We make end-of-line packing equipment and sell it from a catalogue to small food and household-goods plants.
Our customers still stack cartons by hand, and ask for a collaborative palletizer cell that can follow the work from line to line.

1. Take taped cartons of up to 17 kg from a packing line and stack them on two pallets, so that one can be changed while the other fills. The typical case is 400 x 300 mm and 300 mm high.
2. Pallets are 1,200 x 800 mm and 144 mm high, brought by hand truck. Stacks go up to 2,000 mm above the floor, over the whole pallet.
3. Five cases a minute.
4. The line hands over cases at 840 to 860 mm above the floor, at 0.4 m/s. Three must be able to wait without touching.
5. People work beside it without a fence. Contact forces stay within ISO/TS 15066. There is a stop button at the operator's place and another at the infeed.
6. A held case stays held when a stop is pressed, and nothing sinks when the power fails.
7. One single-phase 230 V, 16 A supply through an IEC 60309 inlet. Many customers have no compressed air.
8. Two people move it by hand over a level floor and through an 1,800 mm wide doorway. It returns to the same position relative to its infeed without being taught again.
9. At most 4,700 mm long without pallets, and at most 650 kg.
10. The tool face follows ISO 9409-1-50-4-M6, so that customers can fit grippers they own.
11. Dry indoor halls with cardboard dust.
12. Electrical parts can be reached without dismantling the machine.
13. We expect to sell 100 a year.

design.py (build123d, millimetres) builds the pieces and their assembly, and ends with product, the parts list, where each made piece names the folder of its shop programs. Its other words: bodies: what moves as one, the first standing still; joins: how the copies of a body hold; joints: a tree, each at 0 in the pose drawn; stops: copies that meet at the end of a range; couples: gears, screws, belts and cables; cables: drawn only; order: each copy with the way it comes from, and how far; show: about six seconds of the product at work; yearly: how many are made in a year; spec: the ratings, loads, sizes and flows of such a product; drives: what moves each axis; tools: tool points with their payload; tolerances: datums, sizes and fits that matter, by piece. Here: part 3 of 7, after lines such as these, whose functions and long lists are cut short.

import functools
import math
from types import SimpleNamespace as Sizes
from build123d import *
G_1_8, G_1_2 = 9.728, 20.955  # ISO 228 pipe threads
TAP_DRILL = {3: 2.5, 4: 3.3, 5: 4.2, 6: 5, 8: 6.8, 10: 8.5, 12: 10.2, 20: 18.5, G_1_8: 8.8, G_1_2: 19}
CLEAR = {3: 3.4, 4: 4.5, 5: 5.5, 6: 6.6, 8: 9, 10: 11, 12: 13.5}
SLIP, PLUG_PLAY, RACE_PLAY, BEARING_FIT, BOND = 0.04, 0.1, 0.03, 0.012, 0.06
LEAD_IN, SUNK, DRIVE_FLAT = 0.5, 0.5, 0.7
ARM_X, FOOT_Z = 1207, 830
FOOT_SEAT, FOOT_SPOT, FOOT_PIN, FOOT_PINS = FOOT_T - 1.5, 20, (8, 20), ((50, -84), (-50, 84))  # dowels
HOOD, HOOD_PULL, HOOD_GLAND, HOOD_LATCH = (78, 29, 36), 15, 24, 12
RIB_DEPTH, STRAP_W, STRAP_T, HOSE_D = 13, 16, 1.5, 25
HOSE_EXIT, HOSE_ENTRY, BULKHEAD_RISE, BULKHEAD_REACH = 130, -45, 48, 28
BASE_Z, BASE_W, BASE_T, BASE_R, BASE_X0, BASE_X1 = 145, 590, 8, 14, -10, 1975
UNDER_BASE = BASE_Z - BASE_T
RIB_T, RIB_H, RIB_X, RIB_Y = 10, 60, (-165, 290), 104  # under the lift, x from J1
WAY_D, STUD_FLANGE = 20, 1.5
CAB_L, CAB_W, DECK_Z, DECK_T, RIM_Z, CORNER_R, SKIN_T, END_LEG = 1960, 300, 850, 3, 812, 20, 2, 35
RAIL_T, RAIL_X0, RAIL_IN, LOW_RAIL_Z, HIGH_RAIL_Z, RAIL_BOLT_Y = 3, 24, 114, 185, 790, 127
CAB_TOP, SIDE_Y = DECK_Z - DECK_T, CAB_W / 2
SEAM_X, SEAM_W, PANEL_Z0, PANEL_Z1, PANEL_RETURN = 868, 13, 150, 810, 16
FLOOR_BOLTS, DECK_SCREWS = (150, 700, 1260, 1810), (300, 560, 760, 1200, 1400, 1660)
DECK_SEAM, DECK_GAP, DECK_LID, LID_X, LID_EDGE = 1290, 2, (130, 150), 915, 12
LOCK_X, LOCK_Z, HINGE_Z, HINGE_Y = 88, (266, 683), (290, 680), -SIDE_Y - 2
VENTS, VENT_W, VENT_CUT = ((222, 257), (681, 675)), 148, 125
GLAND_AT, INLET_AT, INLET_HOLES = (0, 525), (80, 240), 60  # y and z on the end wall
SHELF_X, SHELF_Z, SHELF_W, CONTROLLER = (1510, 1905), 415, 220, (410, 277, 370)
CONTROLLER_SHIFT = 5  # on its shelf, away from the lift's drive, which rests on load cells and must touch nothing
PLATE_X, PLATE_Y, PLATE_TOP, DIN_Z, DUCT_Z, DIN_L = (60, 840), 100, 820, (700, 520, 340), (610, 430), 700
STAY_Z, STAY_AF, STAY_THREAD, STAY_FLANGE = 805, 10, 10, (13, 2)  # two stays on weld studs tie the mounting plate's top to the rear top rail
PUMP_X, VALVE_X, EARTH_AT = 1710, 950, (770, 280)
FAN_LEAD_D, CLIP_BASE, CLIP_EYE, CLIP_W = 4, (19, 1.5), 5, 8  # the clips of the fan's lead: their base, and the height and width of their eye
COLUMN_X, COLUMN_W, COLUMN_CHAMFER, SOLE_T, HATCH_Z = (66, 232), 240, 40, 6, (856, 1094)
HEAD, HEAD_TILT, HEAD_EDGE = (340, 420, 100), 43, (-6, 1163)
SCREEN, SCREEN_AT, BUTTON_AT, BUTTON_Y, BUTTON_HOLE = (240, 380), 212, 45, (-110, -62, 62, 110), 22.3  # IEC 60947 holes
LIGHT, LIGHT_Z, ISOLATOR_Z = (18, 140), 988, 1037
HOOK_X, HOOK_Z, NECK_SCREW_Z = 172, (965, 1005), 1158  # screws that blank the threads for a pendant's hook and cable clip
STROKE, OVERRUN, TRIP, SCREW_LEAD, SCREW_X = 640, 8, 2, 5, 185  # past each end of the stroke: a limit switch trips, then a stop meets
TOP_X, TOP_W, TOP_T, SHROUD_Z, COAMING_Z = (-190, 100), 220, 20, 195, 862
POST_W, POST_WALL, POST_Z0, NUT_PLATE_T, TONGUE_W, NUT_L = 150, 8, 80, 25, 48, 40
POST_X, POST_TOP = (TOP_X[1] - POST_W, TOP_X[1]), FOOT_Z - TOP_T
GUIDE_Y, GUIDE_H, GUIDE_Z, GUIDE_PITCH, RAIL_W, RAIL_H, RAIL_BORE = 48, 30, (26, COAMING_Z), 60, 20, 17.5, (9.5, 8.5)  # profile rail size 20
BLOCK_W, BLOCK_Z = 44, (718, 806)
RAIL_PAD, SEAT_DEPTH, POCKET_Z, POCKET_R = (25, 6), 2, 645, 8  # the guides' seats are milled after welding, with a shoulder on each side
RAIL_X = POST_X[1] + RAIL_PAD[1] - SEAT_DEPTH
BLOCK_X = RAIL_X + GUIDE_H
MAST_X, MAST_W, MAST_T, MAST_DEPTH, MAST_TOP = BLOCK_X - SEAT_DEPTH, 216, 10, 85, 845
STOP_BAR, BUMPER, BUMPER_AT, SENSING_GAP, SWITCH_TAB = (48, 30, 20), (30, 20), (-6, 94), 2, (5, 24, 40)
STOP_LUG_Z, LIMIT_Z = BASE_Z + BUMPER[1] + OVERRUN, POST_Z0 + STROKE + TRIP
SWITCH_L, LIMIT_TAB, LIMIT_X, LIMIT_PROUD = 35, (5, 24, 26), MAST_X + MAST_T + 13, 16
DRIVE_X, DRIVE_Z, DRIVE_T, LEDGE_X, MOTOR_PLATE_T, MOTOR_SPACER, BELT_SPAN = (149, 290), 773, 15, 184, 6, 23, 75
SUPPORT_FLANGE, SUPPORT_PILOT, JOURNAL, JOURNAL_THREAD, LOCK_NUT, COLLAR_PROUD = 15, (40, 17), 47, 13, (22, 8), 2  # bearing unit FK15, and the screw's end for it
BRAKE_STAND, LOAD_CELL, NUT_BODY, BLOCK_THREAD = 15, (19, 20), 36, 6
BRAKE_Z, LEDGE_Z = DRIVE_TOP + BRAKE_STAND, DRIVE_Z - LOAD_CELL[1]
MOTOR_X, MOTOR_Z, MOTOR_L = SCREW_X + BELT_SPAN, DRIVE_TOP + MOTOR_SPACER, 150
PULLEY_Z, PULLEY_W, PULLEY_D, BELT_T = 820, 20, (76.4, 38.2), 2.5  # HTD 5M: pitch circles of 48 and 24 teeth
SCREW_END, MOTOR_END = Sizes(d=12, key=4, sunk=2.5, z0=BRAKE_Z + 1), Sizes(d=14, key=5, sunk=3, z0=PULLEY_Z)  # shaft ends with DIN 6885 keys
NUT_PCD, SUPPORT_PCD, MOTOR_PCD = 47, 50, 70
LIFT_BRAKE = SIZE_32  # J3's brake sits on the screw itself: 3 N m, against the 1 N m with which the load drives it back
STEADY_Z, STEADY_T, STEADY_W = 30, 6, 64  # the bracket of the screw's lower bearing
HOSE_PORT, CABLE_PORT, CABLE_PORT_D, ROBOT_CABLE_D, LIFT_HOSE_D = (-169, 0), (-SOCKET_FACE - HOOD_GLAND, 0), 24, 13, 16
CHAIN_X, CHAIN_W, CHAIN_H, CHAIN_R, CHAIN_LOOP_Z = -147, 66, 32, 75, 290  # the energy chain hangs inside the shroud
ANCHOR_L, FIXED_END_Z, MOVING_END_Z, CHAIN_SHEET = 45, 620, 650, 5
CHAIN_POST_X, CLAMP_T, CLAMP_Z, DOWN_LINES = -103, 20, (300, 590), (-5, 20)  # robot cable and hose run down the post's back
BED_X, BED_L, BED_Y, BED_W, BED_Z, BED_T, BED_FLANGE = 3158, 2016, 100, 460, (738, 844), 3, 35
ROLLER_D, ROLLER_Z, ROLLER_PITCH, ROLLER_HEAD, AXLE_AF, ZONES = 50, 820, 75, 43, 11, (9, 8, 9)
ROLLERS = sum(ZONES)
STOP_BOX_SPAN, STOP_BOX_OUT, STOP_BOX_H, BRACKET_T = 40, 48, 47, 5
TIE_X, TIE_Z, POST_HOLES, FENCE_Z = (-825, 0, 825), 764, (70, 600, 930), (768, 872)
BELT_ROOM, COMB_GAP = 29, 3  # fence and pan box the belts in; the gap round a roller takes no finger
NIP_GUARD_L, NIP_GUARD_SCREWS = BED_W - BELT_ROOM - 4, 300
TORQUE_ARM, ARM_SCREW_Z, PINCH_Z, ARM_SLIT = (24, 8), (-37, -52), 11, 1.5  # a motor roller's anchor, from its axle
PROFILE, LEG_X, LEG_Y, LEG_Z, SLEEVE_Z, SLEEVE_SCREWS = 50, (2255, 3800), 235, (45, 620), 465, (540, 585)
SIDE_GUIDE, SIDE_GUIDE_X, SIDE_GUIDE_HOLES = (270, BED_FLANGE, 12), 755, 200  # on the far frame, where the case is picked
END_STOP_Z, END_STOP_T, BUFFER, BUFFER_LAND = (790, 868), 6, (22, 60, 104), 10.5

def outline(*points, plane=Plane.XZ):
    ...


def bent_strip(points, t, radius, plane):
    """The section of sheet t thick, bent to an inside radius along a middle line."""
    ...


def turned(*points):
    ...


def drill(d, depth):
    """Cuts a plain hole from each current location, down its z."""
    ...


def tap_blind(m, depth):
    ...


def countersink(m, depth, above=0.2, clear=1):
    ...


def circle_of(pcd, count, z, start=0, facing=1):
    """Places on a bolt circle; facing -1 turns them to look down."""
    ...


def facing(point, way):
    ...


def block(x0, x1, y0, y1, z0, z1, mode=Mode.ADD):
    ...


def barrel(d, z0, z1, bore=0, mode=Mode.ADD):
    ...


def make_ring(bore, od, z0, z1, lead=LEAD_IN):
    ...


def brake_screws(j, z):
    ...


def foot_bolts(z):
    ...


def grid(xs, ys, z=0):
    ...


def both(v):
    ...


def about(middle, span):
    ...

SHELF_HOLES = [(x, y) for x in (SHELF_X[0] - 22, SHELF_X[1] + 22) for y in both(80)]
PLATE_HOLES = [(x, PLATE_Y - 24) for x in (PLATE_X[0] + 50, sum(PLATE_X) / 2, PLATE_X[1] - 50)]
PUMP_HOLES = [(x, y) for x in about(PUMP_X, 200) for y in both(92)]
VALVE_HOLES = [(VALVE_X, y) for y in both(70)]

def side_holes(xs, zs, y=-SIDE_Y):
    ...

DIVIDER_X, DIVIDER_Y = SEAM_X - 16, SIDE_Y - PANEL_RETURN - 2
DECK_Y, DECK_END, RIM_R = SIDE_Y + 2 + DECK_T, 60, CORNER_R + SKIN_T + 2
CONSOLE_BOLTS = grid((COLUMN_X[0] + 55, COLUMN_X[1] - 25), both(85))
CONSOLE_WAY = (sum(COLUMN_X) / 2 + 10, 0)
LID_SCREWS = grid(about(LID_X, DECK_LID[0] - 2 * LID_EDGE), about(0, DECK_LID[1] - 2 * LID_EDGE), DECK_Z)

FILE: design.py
def deck_sheet():
    y, top = DECK_Y - DECK_T / 2, DECK_Z - DECK_T / 2
    with BuildPart() as part:
        extrude(bent_strip([(-y, RIM_Z), (-y, top), (y, top), (y, RIM_Z)], DECK_T, DECK_T, Plane.YZ.offset(DECK_END)), CAB_L - 2 * DECK_END, dir=(1, 0, 0))
        with BuildSketch(Plane.XY.offset(DECK_Z)):
            with Locations((CAB_L / 2, 0)):
                RectangleRounded(CAB_L + 4 + DECK_T, 2 * y, RIM_R + DECK_T / 2)
                Rectangle(CAB_L - 2 * DECK_END + 8, 2 * DECK_Y, mode=Mode.SUBTRACT)
                Rectangle(CAB_L - 2 * DECK_END + 8, 2 * (DECK_Y - 2 * DECK_T))
        extrude(amount=-DECK_T)
        with BuildSketch(Plane.XY.offset(DECK_Z)):
            with Locations((ARM_X + sum(TOP_X) / 2, 0)):
                RectangleRounded(TOP_X[1] - TOP_X[0] + 6, TOP_W + 6, 7)  # 3 round the lift's coaming, plate and shroud, which are flush
            with Locations(*grid([ARM_X + POST_X[1]], both(GUIDE_Y))):
                RectangleRounded(2 * (RAIL_X + RAIL_H + 3 - POST_X[1]), RAIL_PAD[0] + 4, 3)
            with Locations(CONSOLE_WAY):
                Circle(40)
            with Locations(*grid(DECK_SCREWS, both(RAIL_BOLT_Y)), *CONSOLE_BOLTS):
                Circle(CLEAR[6] / 2)
            with Locations((LID_X, 0)):
                RectangleRounded(*(size - 4 * LID_EDGE for size in DECK_LID), 10)
        extrude(amount=-DECK_T, mode=Mode.SUBTRACT)
        with Locations(*LID_SCREWS):
            drill(CLEAR[4], DECK_T + 1)
    return part.part


def make_deck():
    with BuildPart() as part:
        add(deck_sheet())
        split(bisect_by=Plane.YZ.offset(DECK_SEAM - DECK_GAP / 2), keep=Keep.BOTTOM)
    return part.part


def make_drive_cover():
    """The deck beyond the seam, which comes off for the lift's belt and brake."""
    with BuildPart() as part:
        add(deck_sheet())
        split(bisect_by=Plane.YZ.offset(DECK_SEAM + DECK_GAP / 2), keep=Keep.TOP)
    return part.part


def make_deck_lid():
    with BuildPart() as part:
        with BuildSketch():
            RectangleRounded(*DECK_LID, 8)
            with Locations(*((x - LID_X, y) for x, y, _ in LID_SCREWS)):
                Circle(CLEAR[4] / 2, mode=Mode.SUBTRACT)
        extrude(amount=SKIN_T)
    return part.part


def make_deck_rim():
    y, x = DECK_Y - DECK_T / 2, -2 - DECK_T / 2
    with BuildPart() as part:
        extrude(bent_strip([(DECK_END, -y), (x, -y), (x, y), (DECK_END, y)], DECK_T, RIM_R, Plane.XY.offset(RIM_Z)), CAB_TOP - RIM_Z, dir=(0, 0, 1))
    return part.part


def make_hinge_half(on_door):
    """A weld-on hinge on the door's axis: the pin half on the divider, the socket half on the door."""
    with BuildPart() as part:
        if on_door:
            barrel(9, 0, 30, bore=5.1)
            extrude(outline((-4.2, -1), (-3, 3), (-SEAM_W / 2, 14), (-SEAM_W / 2, 3), plane=Plane.XY), 30, dir=(0, 0, 1))
        else:
            barrel(9, -30, 0)
            barrel(5, 0, 24)
            block(-1, 3, 0, -DIVIDER_Y - HINGE_Y, -30, 0)
    return part.part


def make_panel_fitting(face_d, face_h, depth, bore=0):
    """A round unit with an M22 neck: z = 0 is the panel's face."""
    with BuildPart() as part:
        add(make_ring(bore, face_d, 0, face_h, 1.5) if bore else turned((0, 0), (face_d / 2, 0), (face_d / 2, face_h - 1.5), (face_d / 2 - 1.5, face_h), (0, face_h)))
        barrel(22, -depth, 0, bore=bore)
    return part.part


def make_lock_cam():
    with BuildPart() as part:
        barrel(11.9, -16, 5)
        block(-1.5, 1.5, -4, 4, 3, 5, mode=Mode.SUBTRACT)
        extrude(outline((10, -14.2), (-30, -14.2), (-42, -SKIN_T), (-61, -SKIN_T), (-61, -SKIN_T - 3), (-43, -SKIN_T - 3), (-31, -17.2), (10, -17.2)), 9, both=True)
    return part.part


def make_vent(depth):
    with BuildPart() as part:
        with BuildSketch():
            RectangleRounded(VENT_W, VENT_W, 6)
        extrude(amount=9)
        block(*about(0, VENT_CUT), *about(0, VENT_CUT), -depth, 0)
        block(*about(0, VENT_CUT - 8), *about(0, VENT_CUT - 8), -depth, -4, mode=Mode.SUBTRACT)
        with BuildSketch(Plane.XY.offset(9)):
            with GridLocations(39, 13, 3, 9):
                Rectangle(35, 8)
        extrude(amount=-14, mode=Mode.SUBTRACT)
    return part.part


def make_mains_inlet():  # IEC 60309, 16 A
    with BuildPart() as part:
        with BuildSketch():
            RectangleRounded(75, 75, 6)
        extrude(amount=5)
        barrel(44, -12, 0)
        barrel(52, 5, 46)
        barrel(44, 10, 46, mode=Mode.SUBTRACT)
        with PolarLocations(8.5, 3):
            barrel(5, 10, 42)
        with Locations(*grid(about(0, INLET_HOLES), about(0, INLET_HOLES), 5)):
            drill(CLEAR[5], 6)
    return part.part


def make_plate(length, width):
    """A blank rating plate."""
    with BuildPart() as part:
        with BuildSketch():
            RectangleRounded(length, width, 4)
        extrude(amount=1)
    return part.part


def make_gland():
    with BuildPart() as part:
        barrel(32, -12, 0, bore=18)
        with BuildSketch():
            RegularPolygon(19, 6, major_radius=False)
            Circle(9, mode=Mode.SUBTRACT)
        extrude(amount=24)
    return part.part


# ================================================================ cabinet contents
DIN_X = sum(PLATE_X) / 2
DIN_SCREWS = about(DIN_X, DIN_L - 20)
STUD_Y = SIDE_Y - SKIN_T - RAIL_T
STAY_L = STUD_Y - STAY_FLANGE[1] - PLATE_Y - RAIL_T

def make_mounting_plate():
    y, (x0, x1) = PLATE_Y + RAIL_T / 2, PLATE_X
    with BuildPart() as part:
        extrude(bent_strip([(PLATE_Y - 40, BASE_Z + RAIL_T / 2), (y, BASE_Z + RAIL_T / 2), (y, PLATE_TOP)], RAIL_T, RAIL_T, Plane.YZ.offset(x0 + 2 * RAIL_T)), x1 - x0 - 4 * RAIL_T, dir=(1, 0, 0))
        extrude(bent_strip([(x0 + RAIL_T / 2, PLATE_Y - 35), (x0 + RAIL_T / 2, y), (x1 - RAIL_T / 2, y), (x1 - RAIL_T / 2, PLATE_Y - 35)], RAIL_T, RAIL_T, Plane.XY.offset(BASE_Z + 12)),
                PLATE_TOP - BASE_Z - 12, dir=(0, 0, 1))
        with Locations(*((x, y, BASE_Z + RAIL_T) for x, y in PLATE_HOLES), *side_holes(DIN_SCREWS, [STAY_Z], PLATE_Y)):
            drill(CLEAR[6], RAIL_T + 1)
        with Locations(*side_holes(DIN_SCREWS, DIN_Z + DUCT_Z, PLATE_Y), *side_holes(EARTH_AT[:1], EARTH_AT[1:], PLATE_Y)):
            drill(CLEAR[5], RAIL_T + 1)
    return part.part


def make_stay_stud():
    d, t = STAY_FLANGE
    with BuildPart() as part:
        barrel(d, -t, 0)
        barrel(6, 0, STAY_THREAD)
    return part.part


def make_plate_stay():
    with BuildPart() as part:
        with BuildSketch():
            RegularPolygon(STAY_AF / 2, 6, major_radius=False)
        extrude(amount=STAY_L)
        chamfer(part.edges().filter_by(Plane.XY), LEAD_IN)
        with Locations((0, 0, STAY_L), facing((0, 0, 0), (0, 0, -1))):
            drill(6, STAY_THREAD + 2)
    return part.part


def make_earth_lug(m):
    """A ring terminal, with its barrel toward -x."""
    t = m / 5
    with BuildPart() as part:
        barrel(2 * m, 0, t, bore=m + 0.3)
        block(-2.4 * m, -0.8 * m, -m / 2, m / 2, 0, t)
        with Locations(facing((-2 * m, 0, 2.8 * t), (-1, 0, 0))):
            barrel(m, 0, 1.8 * m)
    return part.part


def make_earth_stud():
    with BuildPart() as part:
        barrel(14, 0, STUD_FLANGE)
        barrel(5, 0, STUD_FLANGE + 9)
    return part.part


def make_cable_clip():
    """The lead runs through it along x."""
    (side, t), eye = CLIP_BASE, facing((0, 0, CLIP_EYE), (1, 0, 0))
    with BuildPart() as part:
        with BuildSketch():
            RectangleRounded(side, side, 2)
        extrude(amount=t)
        block(*about(0, CLIP_W), *about(0, FAN_LEAD_D + 2 * t), t, CLIP_EYE)
        with Locations(eye):
            barrel(FAN_LEAD_D + 2 * t, *about(0, CLIP_W))
            barrel(FAN_LEAD_D, *about(0, CLIP_W), mode=Mode.SUBTRACT)
    return part.part


def make_din_rail():
    with BuildPart() as part:  # EN 60715 TS 35 x 7.5
        extrude(outline((-17.5, 7.5), (-12.5, 7.5), (-12.5, 1), (12.5, 1), (12.5, 7.5), (17.5, 7.5), (17.5, 6.5), (13.5, 6.5), (13.5, 0), (-13.5, 0), (-13.5, 6.5), (-17.5, 6.5), plane=Plane.YZ),
                DIN_L / 2, both=True)
        with Locations(*grid(about(0, DIN_L - 20), [0], 1)):
            drill(CLEAR[5], 2)
    return part.part


def make_duct():
    with BuildPart() as part:
        block(-DIN_L / 2, DIN_L / 2, -20, 20, 0, 30)
        block(-DIN_L / 2, DIN_L / 2, -18, 18, 2, 30, mode=Mode.SUBTRACT)
        with Locations(*grid(about(0, DIN_L - 20), [0], 2)):
            drill(CLEAR[5], 3)
    return part.part


def make_module(width, height, depth):
    """A unit that clips on the 35 mm rail, with a row of terminals above and below."""
    with BuildPart() as part:
        block(-width / 2, width / 2, -height / 2, height / 2, 4, depth - 16)
        block(-width / 2, width / 2, 14 - height / 2, height / 2 - 14, depth - 16, depth)
        block(-width / 2, width / 2, -17.5, 17.5, 4, 7.5, mode=Mode.SUBTRACT)
    return part.part


CONTROLLER_X = sum(SHELF_X) / 2 + CONTROLLER_SHIFT
CONTROLLER_HOLES = grid(about(0, 300), both(80))


def make_shelf():
    (x0, x1), low, top = SHELF_X, BASE_Z + RAIL_T / 2, SHELF_Z - RAIL_T / 2
    with BuildPart() as part:
        extrude(bent_strip([(x0 - 34, low), (x0, low), (x0, top), (x1, top), (x1, low), (x1 + 34, low)], RAIL_T, RAIL_T, Plane.XZ), SHELF_W / 2, both=True)
        with Locations(*((x, y, BASE_Z + RAIL_T) for x, y in SHELF_HOLES)):
            drill(CLEAR[6], RAIL_T + 1)
        with Locations(*((CONTROLLER_X + x, y, SHELF_Z) for x, y, _ in CONTROLLER_HOLES)):
            drill(CLEAR[6], RAIL_T + 1)
        with BuildSketch(Plane.YZ.offset(x0)):
            with Locations((0, 280)):
                RectangleRounded(130, 150, 20)
        extrude(amount=RAIL_T, both=True, mode=Mode.SUBTRACT)
    return part.part


def make_controller():
    length, width, height = CONTROLLER
    with BuildPart() as part:
        block(*about(0, length), *about(0, width), 0, height)
        with Locations(*(facing(p, (0, 0, -1)) for p in CONTROLLER_HOLES)):
            drill(6, 14)
        with BuildSketch(Plane.XZ.offset(width / 2)):
            with Locations((0, height / 2)), GridLocations(0, 24, 1, 11):
                Rectangle(length - 80, 10)
        extrude(amount=-4, mode=Mode.SUBTRACT)
    return part.part


def make_pump():
    with BuildPart() as part:
        for x in about(0, 200):
            block(x - 14, x + 14, -104, 104, 0, 8)
            block(x - 14, x + 14, -45, 45, 8, 70)
        with Locations(facing((0, 0, 112), (1, 0, 0))):
            add(turned((0, -150), (14, -150), (14, -130), (72, -130), (72, -20), (62, -16), (62, 125), (50, 140), (0, 140)))
        block(20, 100, -35, 35, 165, 200)
        with Locations(*((x - PUMP_X, y, 8) for x, y in PUMP_HOLES)):
            drill(CLEAR[6], 9)
    return part.part


def make_valve_unit():
    with BuildPart() as part:
        block(-30, 30, -82, 82, 0, 5)
        block(-30, 30, -55, 55, 5, 60)
        with Locations((0, 25, 0)):
            barrel(54, 60, 95)
        with Locations(*((0, y, 5) for _, y in VALVE_HOLES)):
            drill(CLEAR[6], 6)
    return part.part


# ================================================================ console
HEAD_AT = Pos(HEAD_EDGE[0], 0, HEAD_EDGE[1]) * Rot(0, -HEAD_TILT, 0)
HEAD_SCREWS = [((x, y, 12 - HEAD[2]), (0, y, 0)) for x in (40, HEAD[0] - 40) for y in both(HEAD[1] / 2)]
HATCH_SCREWS = [((COLUMN_X[1] - 12, y, z), (0, y, 0)) for z in (HATCH_Z[0] + 25, HATCH_Z[1] - 25) for y in both(COLUMN_W / 2)]
SPARE_SCREWS = [((x, -COLUMN_W / 2, z), (0, -1, 0)) for x, z in (*((HOOK_X, z) for z in HOOK_Z), (COLUMN_X[1] - 12, NECK_SCREW_Z))]


def under_head(x):
    """The height of the head's back above x."""
    tilt = math.radians(HEAD_TILT)
    return HEAD_EDGE[1] - HEAD[2] / math.cos(tilt) + (x - HEAD_EDGE[0]) * math.tan(tilt)


def chamfer_plane(side):
    """The outside of one of the column's slanted faces, with z up its y."""
    middle = (COLUMN_X[0] + COLUMN_CHAMFER / 2, side * (COLUMN_W - COLUMN_CHAMFER) / 2, 0)
    return Plane(middle, x_dir=(-side, -1, 0), z_dir=(-1, side, 0))


def make_console_column():
    (x0, x1), y, c, t = COLUMN_X, COLUMN_W / 2, COLUMN_CHAMFER, SKIN_T
    k, tangent = t / 2 * math.tan(math.pi / 8), 2 * t * math.tan(math.pi / 8)
    half = c / math.sqrt(2) - tangent
    low, high, top = under_head(x0), under_head(x0 + c - tangent), under_head(x1) + 10
    with BuildPart() as part:
        extrude(bent_strip([(x1, t / 2 - y), (x0 + c + k, t / 2 - y), (x0 + t / 2, c + k - y), (x0 + t / 2, y - c - k), (x0 + c + k, y - t / 2), (x1, y - t / 2)], t, t, Plane.XY.offset(DECK_Z)),
                top - DECK_Z, dir=(0, 0, 1))
        extrude(outline((x0 - 1, high), (x0 + c + tangent, high), (x1, under_head(x1)), (x1, top), (x0 - 1, top)), y + 1, both=True, mode=Mode.SUBTRACT)
        block(x0 - 1, x0 + 5, c - y + 1, y - c - 1, low, top, mode=Mode.SUBTRACT)
        for side in (1, -1):
            extrude(outline((side * (half + 6), low), (side * half, low), (-side * half, high), (-side * half, top), (side * (half + 6), top), plane=chamfer_plane(side)), 8, both=True, mode=Mode.SUBTRACT)
            with BuildSketch(chamfer_plane(side)):
                with Locations((0, LIGHT_Z)):
                    Rectangle(*LIGHT)
            extrude(amount=-t, mode=Mode.SUBTRACT)
        with Locations(facing((x0, 0, ISOLATOR_Z), (-1, 0, 0))):
            drill(BUTTON_HOLE, t + 1)
        with Locations(*(facing(*p) for p in HATCH_SCREWS + SPARE_SCREWS)):
            drill(CLEAR[4], t + 1)
    return part.part


def make_console_sole():
    (x0, x1), y, c = (COLUMN_X[0] + SKIN_T, COLUMN_X[1] - SKIN_T), COLUMN_W / 2 - SKIN_T, COLUMN_CHAMFER
    with BuildPart() as part:
        extrude(outline((x1, -y), (x1, y), (x0 + c, y), (x0, y - c), (x0, c - y), (x0 + c, -y), plane=Plane.XY), SOLE_T, dir=(0, 0, 1))
        with Locations((*CONSOLE_WAY, SOLE_T)):
            drill(80, SOLE_T + 1)
        with Locations(*((x, y, SOLE_T) for x, y, _ in CONSOLE_BOLTS)):
            drill(6, SOLE_T + 1)
    return part.part


def make_console_back():
    x, y = COLUMN_X[1] - SKIN_T, COLUMN_W / 2 - SKIN_T
    with BuildPart() as part:
        block(x, x + SKIN_T, -y, y, DECK_Z, under_head(x))
        with BuildSketch(Plane.YZ.offset(x)):
            with Locations((0, sum(HATCH_Z) / 2)):
                RectangleRounded(190, 190, 15)
        extrude(amount=SKIN_T, mode=Mode.SUBTRACT)
    return part.part


def make_console_hatch():
    x, y = COLUMN_X[1] + 2 + SKIN_T / 2, (COLUMN_W + SKIN_T) / 2
    with BuildPart() as part:
        extrude(bent_strip([(x - 23, -y), (x, -y), (x, y), (x - 23, y)], SKIN_T, SKIN_T, Plane.XY.offset(HATCH_Z[0])), HATCH_Z[1] - HATCH_Z[0], dir=(0, 0, 1))
        with Locations(*(facing(*p) * Pos(0, 0, SKIN_T) for p in HATCH_SCREWS)):
            drill(CLEAR[4], SKIN_T + 1)
    return part.part


def make_console_head():
    (length, width, depth), h, edge = HEAD, SKIN_T / 2, 2 * SKIN_T + 0.5
    with BuildPart() as part:
        extrude(bent_strip([(h, -depth), (h, -h), (length - h, -h), (length - h, -depth)], SKIN_T, SKIN_T, Plane.XZ), width / 2 - edge, both=True)
        extrude(bent_strip([(h - width / 2, -depth), (h - width / 2, -h), (width / 2 - h, -h), (width / 2 - h, -depth)], SKIN_T, SKIN_T, Plane.YZ.offset(edge)), length - 2 * edge, dir=(1, 0, 0))
        for y in both(width / 2):
            block(0, length, y, y - math.copysign(SKIN_T, y), -depth, -edge - 2)  # the sides close the corners
        with BuildSketch():
            with Locations((SCREEN_AT, 0)):
                Rectangle(SCREEN[0] - 24, SCREEN[1] - 24)
            with Locations(*grid([BUTTON_AT], (0, *BUTTON_Y))):
                Circle(BUTTON_HOLE / 2)
        extrude(amount=-SKIN_T, mode=Mode.SUBTRACT)
        with Locations(*(facing(*p) for p in HEAD_SCREWS)):
            drill(CLEAR[4], SKIN_T + 1)
    return part.part


def make_head_tray():
    (length, width, depth), h = HEAD, SKIN_T / 2
    y = width / 2 - SKIN_T - h
    with BuildPart() as part:
        extrude(bent_strip([(-y, 22 - depth), (-y, h - depth), (y, h - depth), (y, 22 - depth)], SKIN_T, SKIN_T, Plane.YZ.offset(SKIN_T + 0.5)), length - 2 * SKIN_T - 1, dir=(1, 0, 0))
        with BuildSketch(Plane.XY.offset(-depth)):
            with Locations((130, 0)):
                RectangleRounded(150, 150, 15)
        extrude(amount=SKIN_T, mode=Mode.SUBTRACT)
        with Locations(*(facing(*p) for p in HEAD_SCREWS)):
            drill(CLEAR[4], 2 * SKIN_T + 1)
    return part.part


def make_touch_panel():
    with BuildPart() as part:
        with BuildSketch():
            RectangleRounded(*SCREEN, 6)
        extrude(amount=8)
        block(*about(0, SCREEN[0] - 24), *about(0, SCREEN[1] - 24), -45, 0)
        block(*about(0, SCREEN[0] - 40), *about(0, SCREEN[1] - 40), 6, 8, mode=Mode.SUBTRACT)
    return part.part


def make_touch_glass():
    with BuildPart() as part:
        block(*about(0, SCREEN[0] - 40), *about(0, SCREEN[1] - 40), 6, 7.8)
    return part.part


def make_mushroom():
    return turned((0, 0), (13, 0), (13, 18), (20, 20), (20, 30), (14, 35), (0, 37))


def make_isolator():
    with BuildPart() as part:
        with BuildSketch():
            RectangleRounded(76, 76, 10)
        extrude(amount=6)
        barrel(22, -50, 0)
    return part.part


def make_isolator_handle():
    with BuildPart() as part:
        barrel(62, 6, 18)
        with BuildSketch(Plane.XY.offset(18)):
            with Locations((0, -16)):
                SlotOverall(104, 20, rotation=90)
        extrude(amount=24)
    return part.part


def make_light_strip():
    with BuildPart() as part:
        with BuildSketch():
            RectangleRounded(LIGHT[0] + 6, LIGHT[1] + 6, 3)
        extrude(amount=3)
        block(*about(0, LIGHT[0]), *about(0, LIGHT[1]), -10, 0)
    return part.part


# ================================================================ lift (about J1, z from the floor)
GUIDE_SCREWS = range(GUIDE_Z[0] + 14, FOOT_Z, GUIDE_PITCH)
BLOCK_HOLES = [(y, z) for y in both(16) for z in both(18)]  # size 20 carriage
BLOCK_SCREWS = [facing((MAST_X + MAST_T, y0 + y, z0 + z), (1, 0, 0)) for y0 in both(GUIDE_Y) for z0 in BLOCK_Z for y, z in BLOCK_HOLES]
LEDGE_Y = MAST_W / 2 - MAST_T - STOP_BAR[2] / 2
LEDGE_HOLES, MOTOR_SLOTS = about(0, 24), grid(about(0, 36), both(50))
POCKET_W = 2 * GUIDE_Y + BLOCK_W + SLIP


def rail_screws(ys, x, z0=GUIDE_Z[0], z1=GUIDE_Z[1]):
    return [facing((x, y, z), (1, 0, 0)) for y in ys for z in GUIDE_SCREWS if z0 < z < z1]


def mast_blank():
    """The nut plate's tongue runs in the slot, whose end is the upper stop."""
    x, y = MAST_X + MAST_T / 2, (MAST_W - MAST_T) / 2
    with BuildPart() as part:
        extrude(bent_strip([(MAST_X + MAST_DEPTH, -y), (x, -y), (x, y), (MAST_X + MAST_DEPTH, y)], MAST_T, 1.5 * MAST_T, Plane.XY.offset(BASE_Z)), MAST_TOP - BASE_Z, dir=(0, 0, 1))
        with BuildSketch(Plane.YZ.offset(MAST_X)):
            RectangleRounded(TONGUE_W + 4, 2 * (POST_Z0 + STROKE + OVERRUN), 1.5)
        extrude(amount=MAST_T, mode=Mode.SUBTRACT)
        with Locations(*BLOCK_SCREWS):
            drill(CLEAR[5], MAST_T + 1)
    return part.part


def make_mast():
    """The four blocks lie in one milled pocket, whose walls take their side load."""
    with BuildPart() as part:
        add(mast_blank())
        with BuildSketch(Plane.YZ.offset(MAST_X)):
            with Locations((0, MAST_TOP)):
                RectangleRounded(POCKET_W, 2 * (MAST_TOP - POCKET_Z), POCKET_R)
        extrude(amount=SEAT_DEPTH, mode=Mode.SUBTRACT)
    return part.part


def make_switch_tab():
    t, width, height = SWITCH_TAB
    with BuildPart() as part:
        extrude(bent_strip([(t / 2, BASE_Z + height), (t / 2, BASE_Z + t / 2), (height, BASE_Z + t / 2)], t, t, Plane.XZ), width / 2, both=True)
        with Locations(facing((t, 0, STOP_LUG_Z - TRIP), (1, 0, 0))):
            drill(12.5, t + 1)
    return part.part


def make_limit_tab():
    """Stands on the mast's web, and holds the upper switch toward the plain flank of the nut plate's tongue."""
    t, height, length = LIMIT_TAB
    with BuildPart() as part:
        block(0, length, *about(0, height), -t, 0)
        with Locations((LIMIT_X - MAST_X - MAST_T, 0, 0)):
            drill(12.5, t + 1)
    return part.part


def make_load_cell():
    """z = 0 is the ledge that its stud screws into."""
    d, height = LOAD_CELL
    with BuildPart() as part:
        add(make_ring(0, d, 0, height))
        barrel(8, -10, 0)
        with Locations((0, 0, height)):
            drill(8, 12)
    return part.part


def make_lift_bumper():
    return turned((0, -10), (4, -10), (4, 0), (BUMPER[0] / 2, 0), (BUMPER[0] / 2, BUMPER[1] - 2), (BUMPER[0] / 2 - 2, BUMPER[1]), (0, BUMPER[1]))


def make_stop_lug():
    length, width, height = STOP_BAR
    with BuildPart() as part:
        block(*about(0, length), 0, width, 0, height)
    return part.part


def make_drive_ledge():
    length, height, width = STOP_BAR
    with BuildPart() as part:
        block(*about(0, length), *about(0, width), -height, 0)
        with Locations(*grid(LEDGE_HOLES, [0])):
            drill(8, height + 1)
    return part.part


def make_rail_pad():
    width, t = RAIL_PAD
    with BuildPart() as part:
        block(POST_X[1], POST_X[1] + t, *about(0, width), *GUIDE_Z)
        block(RAIL_X, RAIL_X + t, *about(0, RAIL_W + SLIP), *GUIDE_Z, mode=Mode.SUBTRACT)
        with Locations(*rail_screws([0], RAIL_X)):
            drill(CLEAR[5], t)
    return part.part


def make_guide_rail():
    with BuildPart() as part:
        block(RAIL_X, RAIL_X + RAIL_H, *about(0, RAIL_W), *GUIDE_Z)
        with Locations(*rail_screws([0], RAIL_X + RAIL_H)):
            drill(6, RAIL_H + 1)
            drill(*RAIL_BORE)
    return part.part


def make_guide_block():
    with BuildPart() as part:
        block(RAIL_X + 4.6, BLOCK_X, *about(0, BLOCK_W), -38.5, 38.5)
        block(RAIL_X, RAIL_X + RAIL_H + 0.05, *about(0, RAIL_W + 0.1), -40, 40, mode=Mode.SUBTRACT)
        with Locations(*(facing((BLOCK_X, y, z), (1, 0, 0)) for y, z in BLOCK_HOLES)):
            drill(5, BLOCK_THREAD)
    return part.part


def make_lift_column(z0=POST_Z0, z1=POST_TOP):
    with BuildPart() as part:
        with BuildSketch(Plane.XY.offset(z0)):
            with Locations((sum(POST_X) / 2, 0)):
                RectangleRounded(POST_W, POST_W, 2 * POST_WALL)
                RectangleRounded(POST_W - 2 * POST_WALL, POST_W - 2 * POST_WALL, POST_WALL, mode=Mode.SUBTRACT)
        extrude(amount=z1 - z0)
        with Locations(*rail_screws(both(GUIDE_Y), POST_X[1], z0, z1)):
            drill(5, POST_WALL + 1)
    return part.part


def make_column_stub():
    """Backs the rails' lower ends, under the nut plate."""
    return make_lift_column(GUIDE_Z[0], POST_Z0 - NUT_PLATE_T)


def make_coaming():
    """Half of the wall round the adapter plate. It stands through the deck with the lift right down, so no edge of the lift ever passes the deck's."""
    x0, x1, y = TOP_X[0] + SKIN_T / 2, TOP_X[1] - SKIN_T / 2, (TOP_W - SKIN_T) / 2
    with BuildPart() as part:
        extrude(bent_strip([(x0, 0), (x0, y), (x1, y), (x1, 0)], SKIN_T, SKIN_T, Plane.XY), (COAMING_Z - FOOT_Z) / 2, both=True)
    return part.part


def make_shroud():
    """Half of the sleeve that fills the deck's opening as the lift rises."""
    x0, x1, y = TOP_X[0] + SKIN_T / 2, TOP_X[1] - SKIN_T / 2, (TOP_W - SKIN_T) / 2
    corner = 2 * POST_WALL
    end = POST_W / 2 - corner + math.sqrt(corner ** 2 - (corner - SKIN_T) ** 2)
    with BuildPart() as part:
        extrude(bent_strip([(x0, 0), (x0, y), (x1, y), (x1, end)], SKIN_T, SKIN_T, Plane.XY), (POST_TOP - SHROUD_Z) / 2, both=True)
    return part.part


def make_nut_plate(bored=True):
    with BuildPart() as part:
        with BuildSketch():
            with Locations((sum(POST_X) / 2, 0)):
                RectangleRounded(POST_W, POST_W, 2 * POST_WALL)
            with Locations((SCREW_X - 40, 0)):
                RectangleRounded(140, TONGUE_W, 5)
        extrude(amount=-NUT_PLATE_T)
        if bored:
            with Locations((SCREW_X, 0, 0)):
                drill(NUT_BODY + 1, NUT_PLATE_T + 1)
        with Locations(*(Pos(SCREW_X, 0, 0) * p for p in circle_of(NUT_PCD, 4, 0, 45))):
            drill(6, NUT_PLATE_T + 1)
    return part.part


HANGER_SCREWS = grid(about(CHAIN_X, 46), [CHAIN_R - 9])


def make_adapter_plate():
    with BuildPart() as part:
        with BuildSketch():
            with Locations((sum(TOP_X) / 2, 0)):
                RectangleRounded(TOP_X[1] - TOP_X[0], TOP_W, 2 * SKIN_T)
            with Locations((CABLE_PORT[0] - HOOD_PULL / 2, CABLE_PORT[1])):
                SlotCenterToCenter(HOOD_PULL, CABLE_PORT_D, mode=Mode.SUBTRACT)  # the plug's gland slides in it
        extrude(amount=-TOP_T)
        for spots, d in ((foot_bolts(0), 10), (FOOT_PINS, FOOT_PIN[0]), ([HOSE_PORT], G_1_2), (HANGER_SCREWS, CLEAR[6])):
            with Locations(*spots):
                drill(d, TOP_T + 1)
        with Locations(*(Pos(0, 0, -FOOT_Z) * at for at in rail_screws(both(GUIDE_Y), POST_X[1], POST_TOP))):
            tap_blind(5, 9)
    return part.part


CHAIN_Y = CHAIN_R + CHAIN_H / 2  # the chain's back
ANCHOR_SCREWS = [facing((x, CHAIN_H / 2, ANCHOR_L - 10), (0, -1, 0)) for x in about(0, CHAIN_W - 14)]
FIXED_END, MOVING_END = Pos(CHAIN_X, -CHAIN_R, FIXED_END_Z) * Rot(0, 0, 180), Pos(CHAIN_X, CHAIN_R, MOVING_END_Z)
CLAMP_SCREW_Y = sum(DOWN_LINES) / 2 - 1


def make_chain_end():
    """An end bracket with its strain relief; z = 0 is the first link's pin, and its back looks along y."""
    with BuildPart() as part:
        with BuildSketch():
            Rectangle(CHAIN_W, CHAIN_H)
            SlotOverall(CHAIN_W - 24, LIFT_HOSE_D + 2, mode=Mode.SUBTRACT)
        extrude(amount=ANCHOR_L - 22)
        block(*about(0, CHAIN_W), CHAIN_H / 2 - 4, CHAIN_H / 2, 0, ANCHOR_L)
        with Locations(*(at * Pos(0, 0, 4) for at in ANCHOR_SCREWS)):
            drill(CLEAR[5], 5)
    return part.part


def make_chain_post():
    """Its narrow leg backs the chain's fixed strand; hose and cable run down the wide one."""
    x, y = CHAIN_POST_X - CHAIN_SHEET / 2, -CHAIN_Y - CHAIN_SHEET / 2
    with BuildPart() as part:
        extrude(bent_strip([(CHAIN_X - CHAIN_W / 2, y), (x, y), (x, DOWN_LINES[1] + 20)], CHAIN_SHEET, CHAIN_SHEET, Plane.XY.offset(BASE_Z)), FIXED_END_Z + ANCHOR_L - BASE_Z, dir=(0, 0, 1))
        with BuildSketch(Plane.YZ.offset(x)):
            with Locations((DOWN_LINES[1] + 20, BASE_Z)):
                RectangleRounded(80, 140, 15)  # the hose passes to the valves
        extrude(amount=CHAIN_SHEET, both=True, mode=Mode.SUBTRACT)
        with Locations(*(FIXED_END * at for at in ANCHOR_SCREWS), *(facing((CHAIN_POST_X, CLAMP_SCREW_Y, z), (1, 0, 0)) for z in CLAMP_Z)):
            drill(5, CHAIN_SHEET + 1)
    return part.part


def make_chain_hanger():
    y, z = CHAIN_Y + CHAIN_SHEET / 2, POST_TOP - CHAIN_SHEET / 2
    with BuildPart() as part:
        extrude(bent_strip([(CHAIN_R - 22, z), (y, z), (y, MOVING_END_Z)], CHAIN_SHEET, CHAIN_SHEET, Plane.YZ.offset(CHAIN_X)), CHAIN_W / 2, both=True)
        with Locations(*((x, y, POST_TOP) for x, y, _ in HANGER_SCREWS)):
            drill(6, CHAIN_SHEET + 1)
        with Locations(*(MOVING_END * at for at in ANCHOR_SCREWS)):
            drill(5, CHAIN_SHEET + 1)
    return part.part


def make_line_clamp():
    """x = 0 is its back."""
    with BuildPart() as part:
        block(0, CLAMP_T, DOWN_LINES[0] - 11, DOWN_LINES[1] + 12, -10, 10)
        for y, d in zip(DOWN_LINES, (ROBOT_CABLE_D, LIFT_HOSE_D)):
            with Locations((CLAMP_T / 2, y, 10)):
                drill(d, 21)
        with Locations(facing((CLAMP_T, CLAMP_SCREW_Y, 0), (1, 0, 0))):
            drill(CLEAR[5], CLAMP_T + 1)
    return part.part


def make_bulkhead_elbow():
    with BuildPart() as part:
        barrel(G_1_2, -TOP_T, 0)
        barrel(34, 0, BULKHEAD_RISE + 17)
        with Locations(facing((0, 0, BULKHEAD_RISE), (1, 0, 0))):
            barrel(HOSE_D + 4, 0, BULKHEAD_REACH)
            barrel(15, 0, BULKHEAD_REACH, mode=Mode.SUBTRACT)
        barrel(16, -TOP_T, BULKHEAD_RISE + 11, mode=Mode.SUBTRACT)
    return part.part


def make_drive_plate():
    with BuildPart() as part:
        with BuildSketch():
            with Locations((sum(DRIVE_X) / 2, 0)):
                RectangleRounded(DRIVE_X[1] - DRIVE_X[0], MAST_W - 2 * MAST_T - 2, 8)
            with Locations((SCREW_X, 0)):
                Circle(20.2, mode=Mode.SUBTRACT)
            with Locations((DRIVE_X[1], 0)):
                RectangleRounded(2 * (DRIVE_X[1] - MOTOR_X + 36), 64, 3, mode=Mode.SUBTRACT)
        extrude(amount=DRIVE_T)
        with Locations(*grid([LEDGE_X + x for x in LEDGE_HOLES], both(LEDGE_Y), DRIVE_T)):
            drill(CLEAR[8], DRIVE_T + 1)
        with Locations(*(Pos(SCREW_X, 0, 0) * p for p in circle_of(SUPPORT_PCD, 4, DRIVE_T, 45))):
            drill(5, DRIVE_T + 1)
        with Locations(*(Pos(SCREW_X, 0, 0) * p for p in brake_screws(LIFT_BRAKE, DRIVE_T))):
            drill(LIFT_BRAKE.brake_screw[0], DRIVE_T + 1)
        with Locations(*((MOTOR_X + x, y, DRIVE_T) for x, y, _ in MOTOR_SLOTS)):
            drill(6, DRIVE_T + 1)
    return part.part


def make_motor_plate():
    """Its slots set the belt's tension."""
    with BuildPart() as part:
        with BuildSketch():
            RectangleRounded(64, 124, 6)
            Circle(25.2, mode=Mode.SUBTRACT)
            with Locations(*MOTOR_SLOTS):
                SlotCenterToCenter(7, CLEAR[6], mode=Mode.SUBTRACT)
        extrude(amount=MOTOR_PLATE_T)
        with Locations(*circle_of(MOTOR_PCD, 4, MOTOR_PLATE_T, 45)):
            drill(5, MOTOR_PLATE_T + 1)
    return part.part


SUPPORT_Z, STEADY_RACE = (DRIVE_Z - SUPPORT_FLANGE, DRIVE_Z + SUPPORT_PILOT[1]), (STEADY_Z - 2, STEADY_Z + 7)
SUPPORT_RACE = (BRAKE_Z - JOURNAL, SUPPORT_Z[1] + COLLAR_PROUD)  # the two bearings with their collars, from the screw's shoulder to the lock nut
PULLEY_TOP = PULLEY_Z + PULLEY_W


def keyway(end, z0, z1, play=0, mode=Mode.SUBTRACT):
    """The key of a shaft's end, or the room for it, toward -y."""
    floor = end.sunk - end.d / 2
    block(*about(0, end.key + play), floor, floor - end.key - 5 * play, z0, z1, mode=mode)


def make_key(end):
    with BuildPart() as part:
        keyway(end, end.z0, PULLEY_TOP, mode=Mode.ADD)
    return part.part


def set_screw_place(end):
    """Where the tip of a pulley's set screw meets the key."""
    return facing((0, end.sunk - end.d / 2 - end.key, PULLEY_Z + PULLEY_W / 2), (0, -1, 0))


def make_ball_screw():  # the ball track is left off
    """It hangs from its fixed bearing, so the load only pulls it. With the floating one below it may run 4600 rpm; the lift asks 1440."""
    (z0, z1), shoulder, journal = (SUPPORT_RACE[0], BRAKE_Z), STEADY_RACE[1], (15 + BEARING_FIT) / 2
    with BuildPart() as part:
        revolve(outline((0, STEADY_RACE[0] - 3), (journal, STEADY_RACE[0] - 3), (journal, shoulder), (10, shoulder), (10, z0), (7.5, z0), (7.5, z1), (SCREW_END.d / 2, z1),
                        (SCREW_END.d / 2, PULLEY_TOP), (0, PULLEY_TOP)), Axis.Z)
        keyway(SCREW_END, SCREW_END.z0, PULLEY_TOP)
    return part.part


def make_lift_brake_hub():
    with BuildPart() as part:
        with BuildSketch(Plane.XY.offset(BRAKE_Z)):
            RegularPolygon(LIFT_BRAKE.brake_hub / 2, 6, major_radius=False)
            Circle(SCREW_END.d / 2, mode=Mode.SUBTRACT)
        extrude(amount=6)
        keyway(SCREW_END, BRAKE_Z, PULLEY_TOP, SLIP)
    return part.part


def make_brake_stand():
    """Centres on the bearing unit's pilot, and carries the brake over the lock nut."""
    with BuildPart() as part:
        add(make_ring(SUPPORT_PILOT[0] + SLIP, LIFT_BRAKE.brake_od, 0, BRAKE_STAND))
        with Locations(*brake_screws(LIFT_BRAKE, BRAKE_STAND)):
            drill(CLEAR[LIFT_BRAKE.brake_screw[0]], BRAKE_STAND + 1)
    return part.part


def make_steady_bracket():
    """Reaches from the cross rib to under the screw."""
    x, z = RIB_X[1] - STEADY_T / 2, STEADY_Z + STEADY_T / 2
    with BuildPart() as part:
        extrude(bent_strip([(SCREW_X - STEADY_W / 2, z), (x, z), (x, UNDER_BASE - 10)], STEADY_T, 1.5 * STEADY_T, Plane.XZ), STEADY_W / 2, both=True)
        with Locations((SCREW_X, 0, STEADY_Z + STEADY_T)):
            drill(41, STEADY_T + 1)
        with Locations(*(Pos(SCREW_X, 0, 0) * p for p in circle_of(SUPPORT_PCD, 4, STEADY_Z + STEADY_T, 45))):
            drill(5, STEADY_T + 1)
    return part.part


def make_screw_steady():
    with BuildPart() as part:
        block(-26, 26, -26, 26, STEADY_Z - 9, STEADY_Z)
        barrel(40, STEADY_Z, STEADY_Z + 8)
        barrel(32, STEADY_Z - 9, STEADY_Z + 8, mode=Mode.SUBTRACT)
        with Locations(*circle_of(SUPPORT_PCD, 4, STEADY_Z - 9, 45, facing=-1)):
            drill(CLEAR[5], 10)
            drill(9.5, 5)
    return part.part


def make_ball_nut():
    with BuildPart() as part:  # DIN 69051, 20 x 5
        barrel(58, POST_Z0, POST_Z0 + 10, bore=20.1)
        block(-30, 30, -22, 22, POST_Z0, POST_Z0 + 10, mode=Mode.INTERSECT)
        barrel(NUT_BODY, POST_Z0 + 10 - NUT_L, POST_Z0, bore=20.1)
        with Locations(*circle_of(NUT_PCD, 4, POST_Z0 + 10, 45)):
            drill(CLEAR[6], 11)
    return part.part


def make_screw_support():
    with BuildPart() as part:
        block(-26, 26, -26, 26, SUPPORT_Z[0], DRIVE_Z)
        barrel(SUPPORT_PILOT[0], DRIVE_Z, SUPPORT_Z[1])
        barrel(26, *SUPPORT_Z, mode=Mode.SUBTRACT)
        with Locations(*circle_of(SUPPORT_PCD, 4, SUPPORT_Z[0], 45, facing=-1)):
            drill(CLEAR[5], 16)
            drill(9.5, 6)
    return part.part


def make_lift_motor():
    with BuildPart() as part:
        block(-30, 30, -30, 30, MOTOR_Z - MOTOR_L, MOTOR_Z)
        barrel(50, MOTOR_Z, MOTOR_Z + 3)
        barrel(14.1, MOTOR_Z - 100, MOTOR_Z + 3, mode=Mode.SUBTRACT)
        with Locations(*circle_of(MOTOR_PCD, 4, MOTOR_Z - 8, 45, facing=-1)):
            drill(CLEAR[5], 9)
            block(-7, 12, -14, 14, 0, MOTOR_L, mode=Mode.SUBTRACT)
    return part.part

def make_motor_shaft():
    with BuildPart() as part:
        barrel(MOTOR_END.d, MOTOR_Z - 99.9, MOTOR_Z + 30)
        keyway(MOTOR_END, MOTOR_END.z0, MOTOR_Z + 30)
    return part.part


def make_pulley(d, end):  # the teeth of pulleys and belt are left off
    z0, z1, r = PULLEY_Z, PULLEY_TOP, (d - BELT_T) / 2
    with BuildPart() as part:
        revolve(outline((end.d / 2, z0), (r + 3, z0), (r + 3, z0 + 1.5), (r, z0 + 1.5), (r, z1 - 1.5), (r + 3, z1 - 1.5), (r + 3, z1), (end.d / 2, z1)), Axis.Z)
        keyway(end, z0, z1, SLIP)
        with Locations(set_screw_place(end)):
            barrel(5, 0, r, mode=Mode.SUBTRACT)
    return part.part


def make_set_screw(m, length):
    with BuildPart() as part:
        revolve(outline((0, -length), (0.38 * m, -length), (m / 2, 0.12 * m - length), (m / 2, 0), (0, 0)), Axis.Z)
        with BuildSketch():
            RegularPolygon(m / 4, 6, major_radius=False)
        extrude(amount=-m / 2, mode=Mode.SUBTRACT)
    return part.part


def make_belt(d0, d1, span, t, z0, z1):
    """A closed belt round wheels at x = 0 and x = span."""
    lean = math.asin((d0 - d1) / 2 / span)
    with BuildPart() as part:
        with BuildSketch(Plane.XY.offset(z0)):
            for more, mode in ((t, Mode.ADD), (0, Mode.SUBTRACT)):
                r0, r1, s, c = d0 / 2 + more, d1 / 2 + more, math.sin(lean), math.cos(lean)
                with BuildLine():
                    ThreePointArc((r0 * s, r0 * c), (-r0, 0), (r0 * s, -r0 * c))
                    Line((r0 * s, -r0 * c), (span + r1 * s, -r1 * c))
                    ThreePointArc((span + r1 * s, -r1 * c), (span + r1, 0), (span + r1 * s, r1 * c))
                    Line((span + r1 * s, r1 * c), (r0 * s, r0 * c))
                make_face(mode=mode)
        extrude(amount=z1 - z0)
    return part.part


def make_proximity_switch():
    """z = 0 is its sensing face."""
    with BuildPart() as part:
        barrel(12, -SWITCH_L, 0)
    return part.part


# ================================================================ conveyor (about the bed's middle, z from the floor)
ROLLER_X = [(k - (ROLLERS - 1) / 2) * ROLLER_PITCH for k in range(ROLLERS)]
MOTOR_ROLLERS = [sum(ZONES[:k]) + n // 2 for k, n in enumerate(ZONES)]
POST_Y, END_SCREW_X, END_SCREW_Z = BED_W / 2 + 21, BED_L / 2 - 26, (800, 822)


def make_bed_frame():
    y, out, (z0, z1) = -(BED_W + BED_T) / 2, -BED_W / 2 - BED_FLANGE, BED_Z
    with BuildPart() as part:
        extrude(bent_strip([(out, z0 + BED_T / 2), (y, z0 + BED_T / 2), (y, z1 - BED_T / 2), (out, z1 - BED_T / 2)], BED_T, BED_T, Plane.YZ), BED_L / 2, both=True)
        with BuildSketch(Plane.XZ.offset(BED_W / 2)):
            with Locations(*((x, ROLLER_Z) for x in ROLLER_X)):
                RegularPolygon(AXLE_AF / 2 + 0.1, 6, major_radius=False)
            with Locations(*((x, TIE_Z) for x in TIE_X)):
                Circle(CLEAR[8] / 2)
            with Locations(*grid(both(END_SCREW_X), END_SCREW_Z), *grid([-ROLLER_X[k] for k in MOTOR_ROLLERS], [ROLLER_Z + z for z in ARM_SCREW_Z])):
                Circle(CLEAR[6] / 2)
        extrude(amount=BED_T, mode=Mode.SUBTRACT)
        with Locations(*grid([*(s * x for x in POST_HOLES for s in (1, -1)), *about(-POST_HOLES[2], STOP_BOX_SPAN), *about(SIDE_GUIDE_X, SIDE_GUIDE_HOLES)], [-POST_Y], z1)):
            drill(CLEAR[6], BED_T + 1)
    return part.part


FENCE_POSTS = (-POST_HOLES[2], POST_HOLES[0], POST_HOLES[2])
FENCE_POST_H = FENCE_Z[1] - SKIN_T - BED_Z[1]


PAN_Z, COMB_Y = TIE_Z + PROFILE / 2, BELT_ROOM - BED_W / 2


def make_fence():
    """Covers the belts; its inner leg reaches down between the rollers like a comb."""
    out, inner, top = -BED_W / 2 - BED_FLANGE - 1 - SKIN_T / 2, COMB_Y + SKIN_T / 2, FENCE_Z[1] - SKIN_T / 2
    with BuildPart() as part:
        extrude(bent_strip([(out, FENCE_Z[0]), (out, top), (inner, top), (inner, PAN_Z + SKIN_T)], SKIN_T, SKIN_T, Plane.YZ), BED_L / 2, both=True)
        with BuildSketch(Plane.XZ.offset(-inner)):
            with Locations(*((x, PAN_Z) for x in ROLLER_X)):
                SlotCenterToCenter(2 * (ROLLER_Z - PAN_Z), ROLLER_D + 2 * COMB_GAP, rotation=90)
        extrude(amount=SKIN_T, both=True, mode=Mode.SUBTRACT)
        block(-BED_L, END_STOP_T + 1 - BED_L / 2, COMB_Y - 2 * SKIN_T, 0, PAN_Z, FENCE_Z[1], mode=Mode.SUBTRACT)
        with Locations(*grid(FENCE_POSTS, [-POST_Y], FENCE_Z[1])):
            drill(CLEAR[6], SKIN_T + 1)
    return part.part


def make_belt_pan():  # shuts the belts' room from below and at the infeed
    x, z = (BED_L - SKIN_T) / 2, PAN_Z + SKIN_T / 2
    with BuildPart() as part:
        extrude(bent_strip([(40 - BED_L / 2, z), (x, z), (x, FENCE_Z[1] - 2 * SKIN_T)], SKIN_T, SKIN_T, Plane.XZ.offset(BED_W / 2)), BELT_ROOM - 1, dir=(0, 1, 0))
    return part.part


def nip_guard_corners():
    """The section that fills the slot over a tie, up to the rollers' middle: it follows each roller at 3, or 4 at most."""
    r, rise = ROLLER_D / 2 + COMB_GAP + 0.25, ROLLER_Z - PAN_Z
    last = math.acos((ROLLER_PITCH - PROFILE) / 2 / r)
    flank = [(ROLLER_PITCH / 2 - r * math.cos(last * k / 4), rise - r * math.sin(last * k / 4)) for k in range(5)] + [(PROFILE / 2, 0)]
    return flank[::-1] + [(-x, y) for x, y in flank]


def make_nip_guard():
    rise = ROLLER_Z - PAN_Z
    with BuildPart() as part:
        extrude(outline(*nip_guard_corners(), plane=Plane.XY), NIP_GUARD_L / 2, both=True)
        with Locations(*(facing((0, rise, z), (0, 1, 0)) for z in about(0, NIP_GUARD_SCREWS))):
            countersink(6, rise + 1)
    return part.part


def pinch_screw():
    return facing((TORQUE_ARM[0] / 2, PINCH_Z, TORQUE_ARM[1] / 2), (1, 0, 0))


def make_torque_arm():
    """A slit clamp on a motor roller's hexagon; z = 0 is the frame's outside, and y is up"""
    (width, t), top, bottom = TORQUE_ARM, PINCH_Z + 5, ARM_SCREW_Z[1] - 9
    with BuildPart() as part:
        with BuildSketch():
            with Locations((0, (top + bottom) / 2)):
                RectangleRounded(width, top - bottom, 1)
            RegularPolygon(AXLE_AF / 2, 6, major_radius=False, mode=Mode.SUBTRACT)
            Rectangle(ARM_SLIT, 2 * top, mode=Mode.SUBTRACT)
            with Locations(*grid([0], ARM_SCREW_Z)):
                Circle(3, mode=Mode.SUBTRACT)
        extrude(amount=t)
        with Locations(pinch_screw()):
            drill(4, width + 1)
            drill(CLEAR[4], width / 2)
    return part.part


def make_side_guide():
    length, width, height = SIDE_GUIDE
    with BuildPart() as part:
        block(*about(0, length), -BED_W / 2, -BED_W / 2 - width, 0, height)
        with Locations(*grid(about(0, SIDE_GUIDE_HOLES), [-POST_Y], height)):
            drill(CLEAR[6], height + 1)
    return part.part


def make_fence_post():
    with BuildPart() as part:
        with BuildSketch():
            RegularPolygon(5, 6, major_radius=False)
        extrude(amount=FENCE_POST_H)
        barrel(6, -10, 0)
        with Locations((0, 0, FENCE_POST_H)):
            drill(6, 14)
    return part.part


BUFFER_Y, BUFFER_SCREW_Z = BED_W / 2 - 22, about(ROLLER_Z + 4, 40)


def make_end_stop():
    t = END_STOP_T
    x, y = (t - BED_L) / 2, (BED_W - t) / 2
    with BuildPart() as part:
        extrude(bent_strip([(x + 36, -y), (x, -y), (x, y), (x + 36, y)], t, 1.5 * t, Plane.XY.offset(END_STOP_Z[0])), END_STOP_Z[1] - END_STOP_Z[0], dir=(0, 0, 1))
        with Locations(*(facing((-END_SCREW_X, y, z), (0, y, 0)) for y in both(BED_W / 2) for z in END_SCREW_Z),
                       *(facing((-BED_L / 2, y, z), (-1, 0, 0)) for y in both(BUFFER_Y) for z in BUFFER_SCREW_Z)):
            drill(6, t + 1)
    return part.part


def make_corner_buffer():
    thick, width, height = BUFFER
    with BuildPart() as part:
        with BuildSketch():
            with Locations((width / 2 - 9, 0)):
                RectangleRounded(width + 4, height, 8)
        extrude(amount=thick)
        chamfer(part.edges().group_by(Axis.Z)[-1], 2)
        with Locations(*grid([0], about(0, BUFFER_SCREW_Z[1] - BUFFER_SCREW_Z[0]), thick)):
            drill(CLEAR[6], thick + 1)
            drill(13, thick - BUFFER_LAND)
    return part.part


def make_roller_tube():
    """z along the axle; the belts run on the head at the near end."""
    r, head, end = ROLLER_D / 2, ROLLER_HEAD / 2, BED_W / 2 - 3
    return turned((6.05, -end), (head, -end), (head, 26 - end), (r, 27 - end), (r, end - 1), (r - 1, end), (6.05, end), (6.05, end - 14), (r - 1.5, end - 14), (r - 1.5, 40 - end), (6.05, 40 - end))


def make_roller_axle(motor=False):
    with BuildPart() as part:
        barrel(12, -BED_W / 2 + 2.8, BED_W / 2 - 2.8)
        for side in (1, -1):
            barrel(16, side * (BED_W / 2 - 2.8), side * BED_W / 2)
            with BuildSketch(Plane.XY.offset(side * BED_W / 2)):
                RegularPolygon(AXLE_AF / 2, 6, major_radius=False)
            extrude(amount=side * 10)
        if motor:
            barrel(ROLLER_D - 5, -60, 200)
    return part.part


def profile_face():
    """50 x 50 slotted profile, with an M8 core."""
    half = PROFILE / 2
    with BuildSketch() as sketch:
        RectangleRounded(PROFILE, PROFILE, 3)
        with PolarLocations(0, 4):
            Polygon((half, 4.1), (half - 4, 4.1), (half - 4, 10), (half - 9, 10), (half - 15, 4.5), (half - 15, -4.5), (half - 9, -10), (half - 4, -10), (half - 4, -4.1), (half, -4.1),
                    align=None, mode=Mode.SUBTRACT)
        with GridLocations(PROFILE - 14, PROFILE - 14, 2, 2):
            Rectangle(8, 8, mode=Mode.SUBTRACT)
        Circle(TAP_DRILL[8] / 2, mode=Mode.SUBTRACT)
    return sketch.sketch
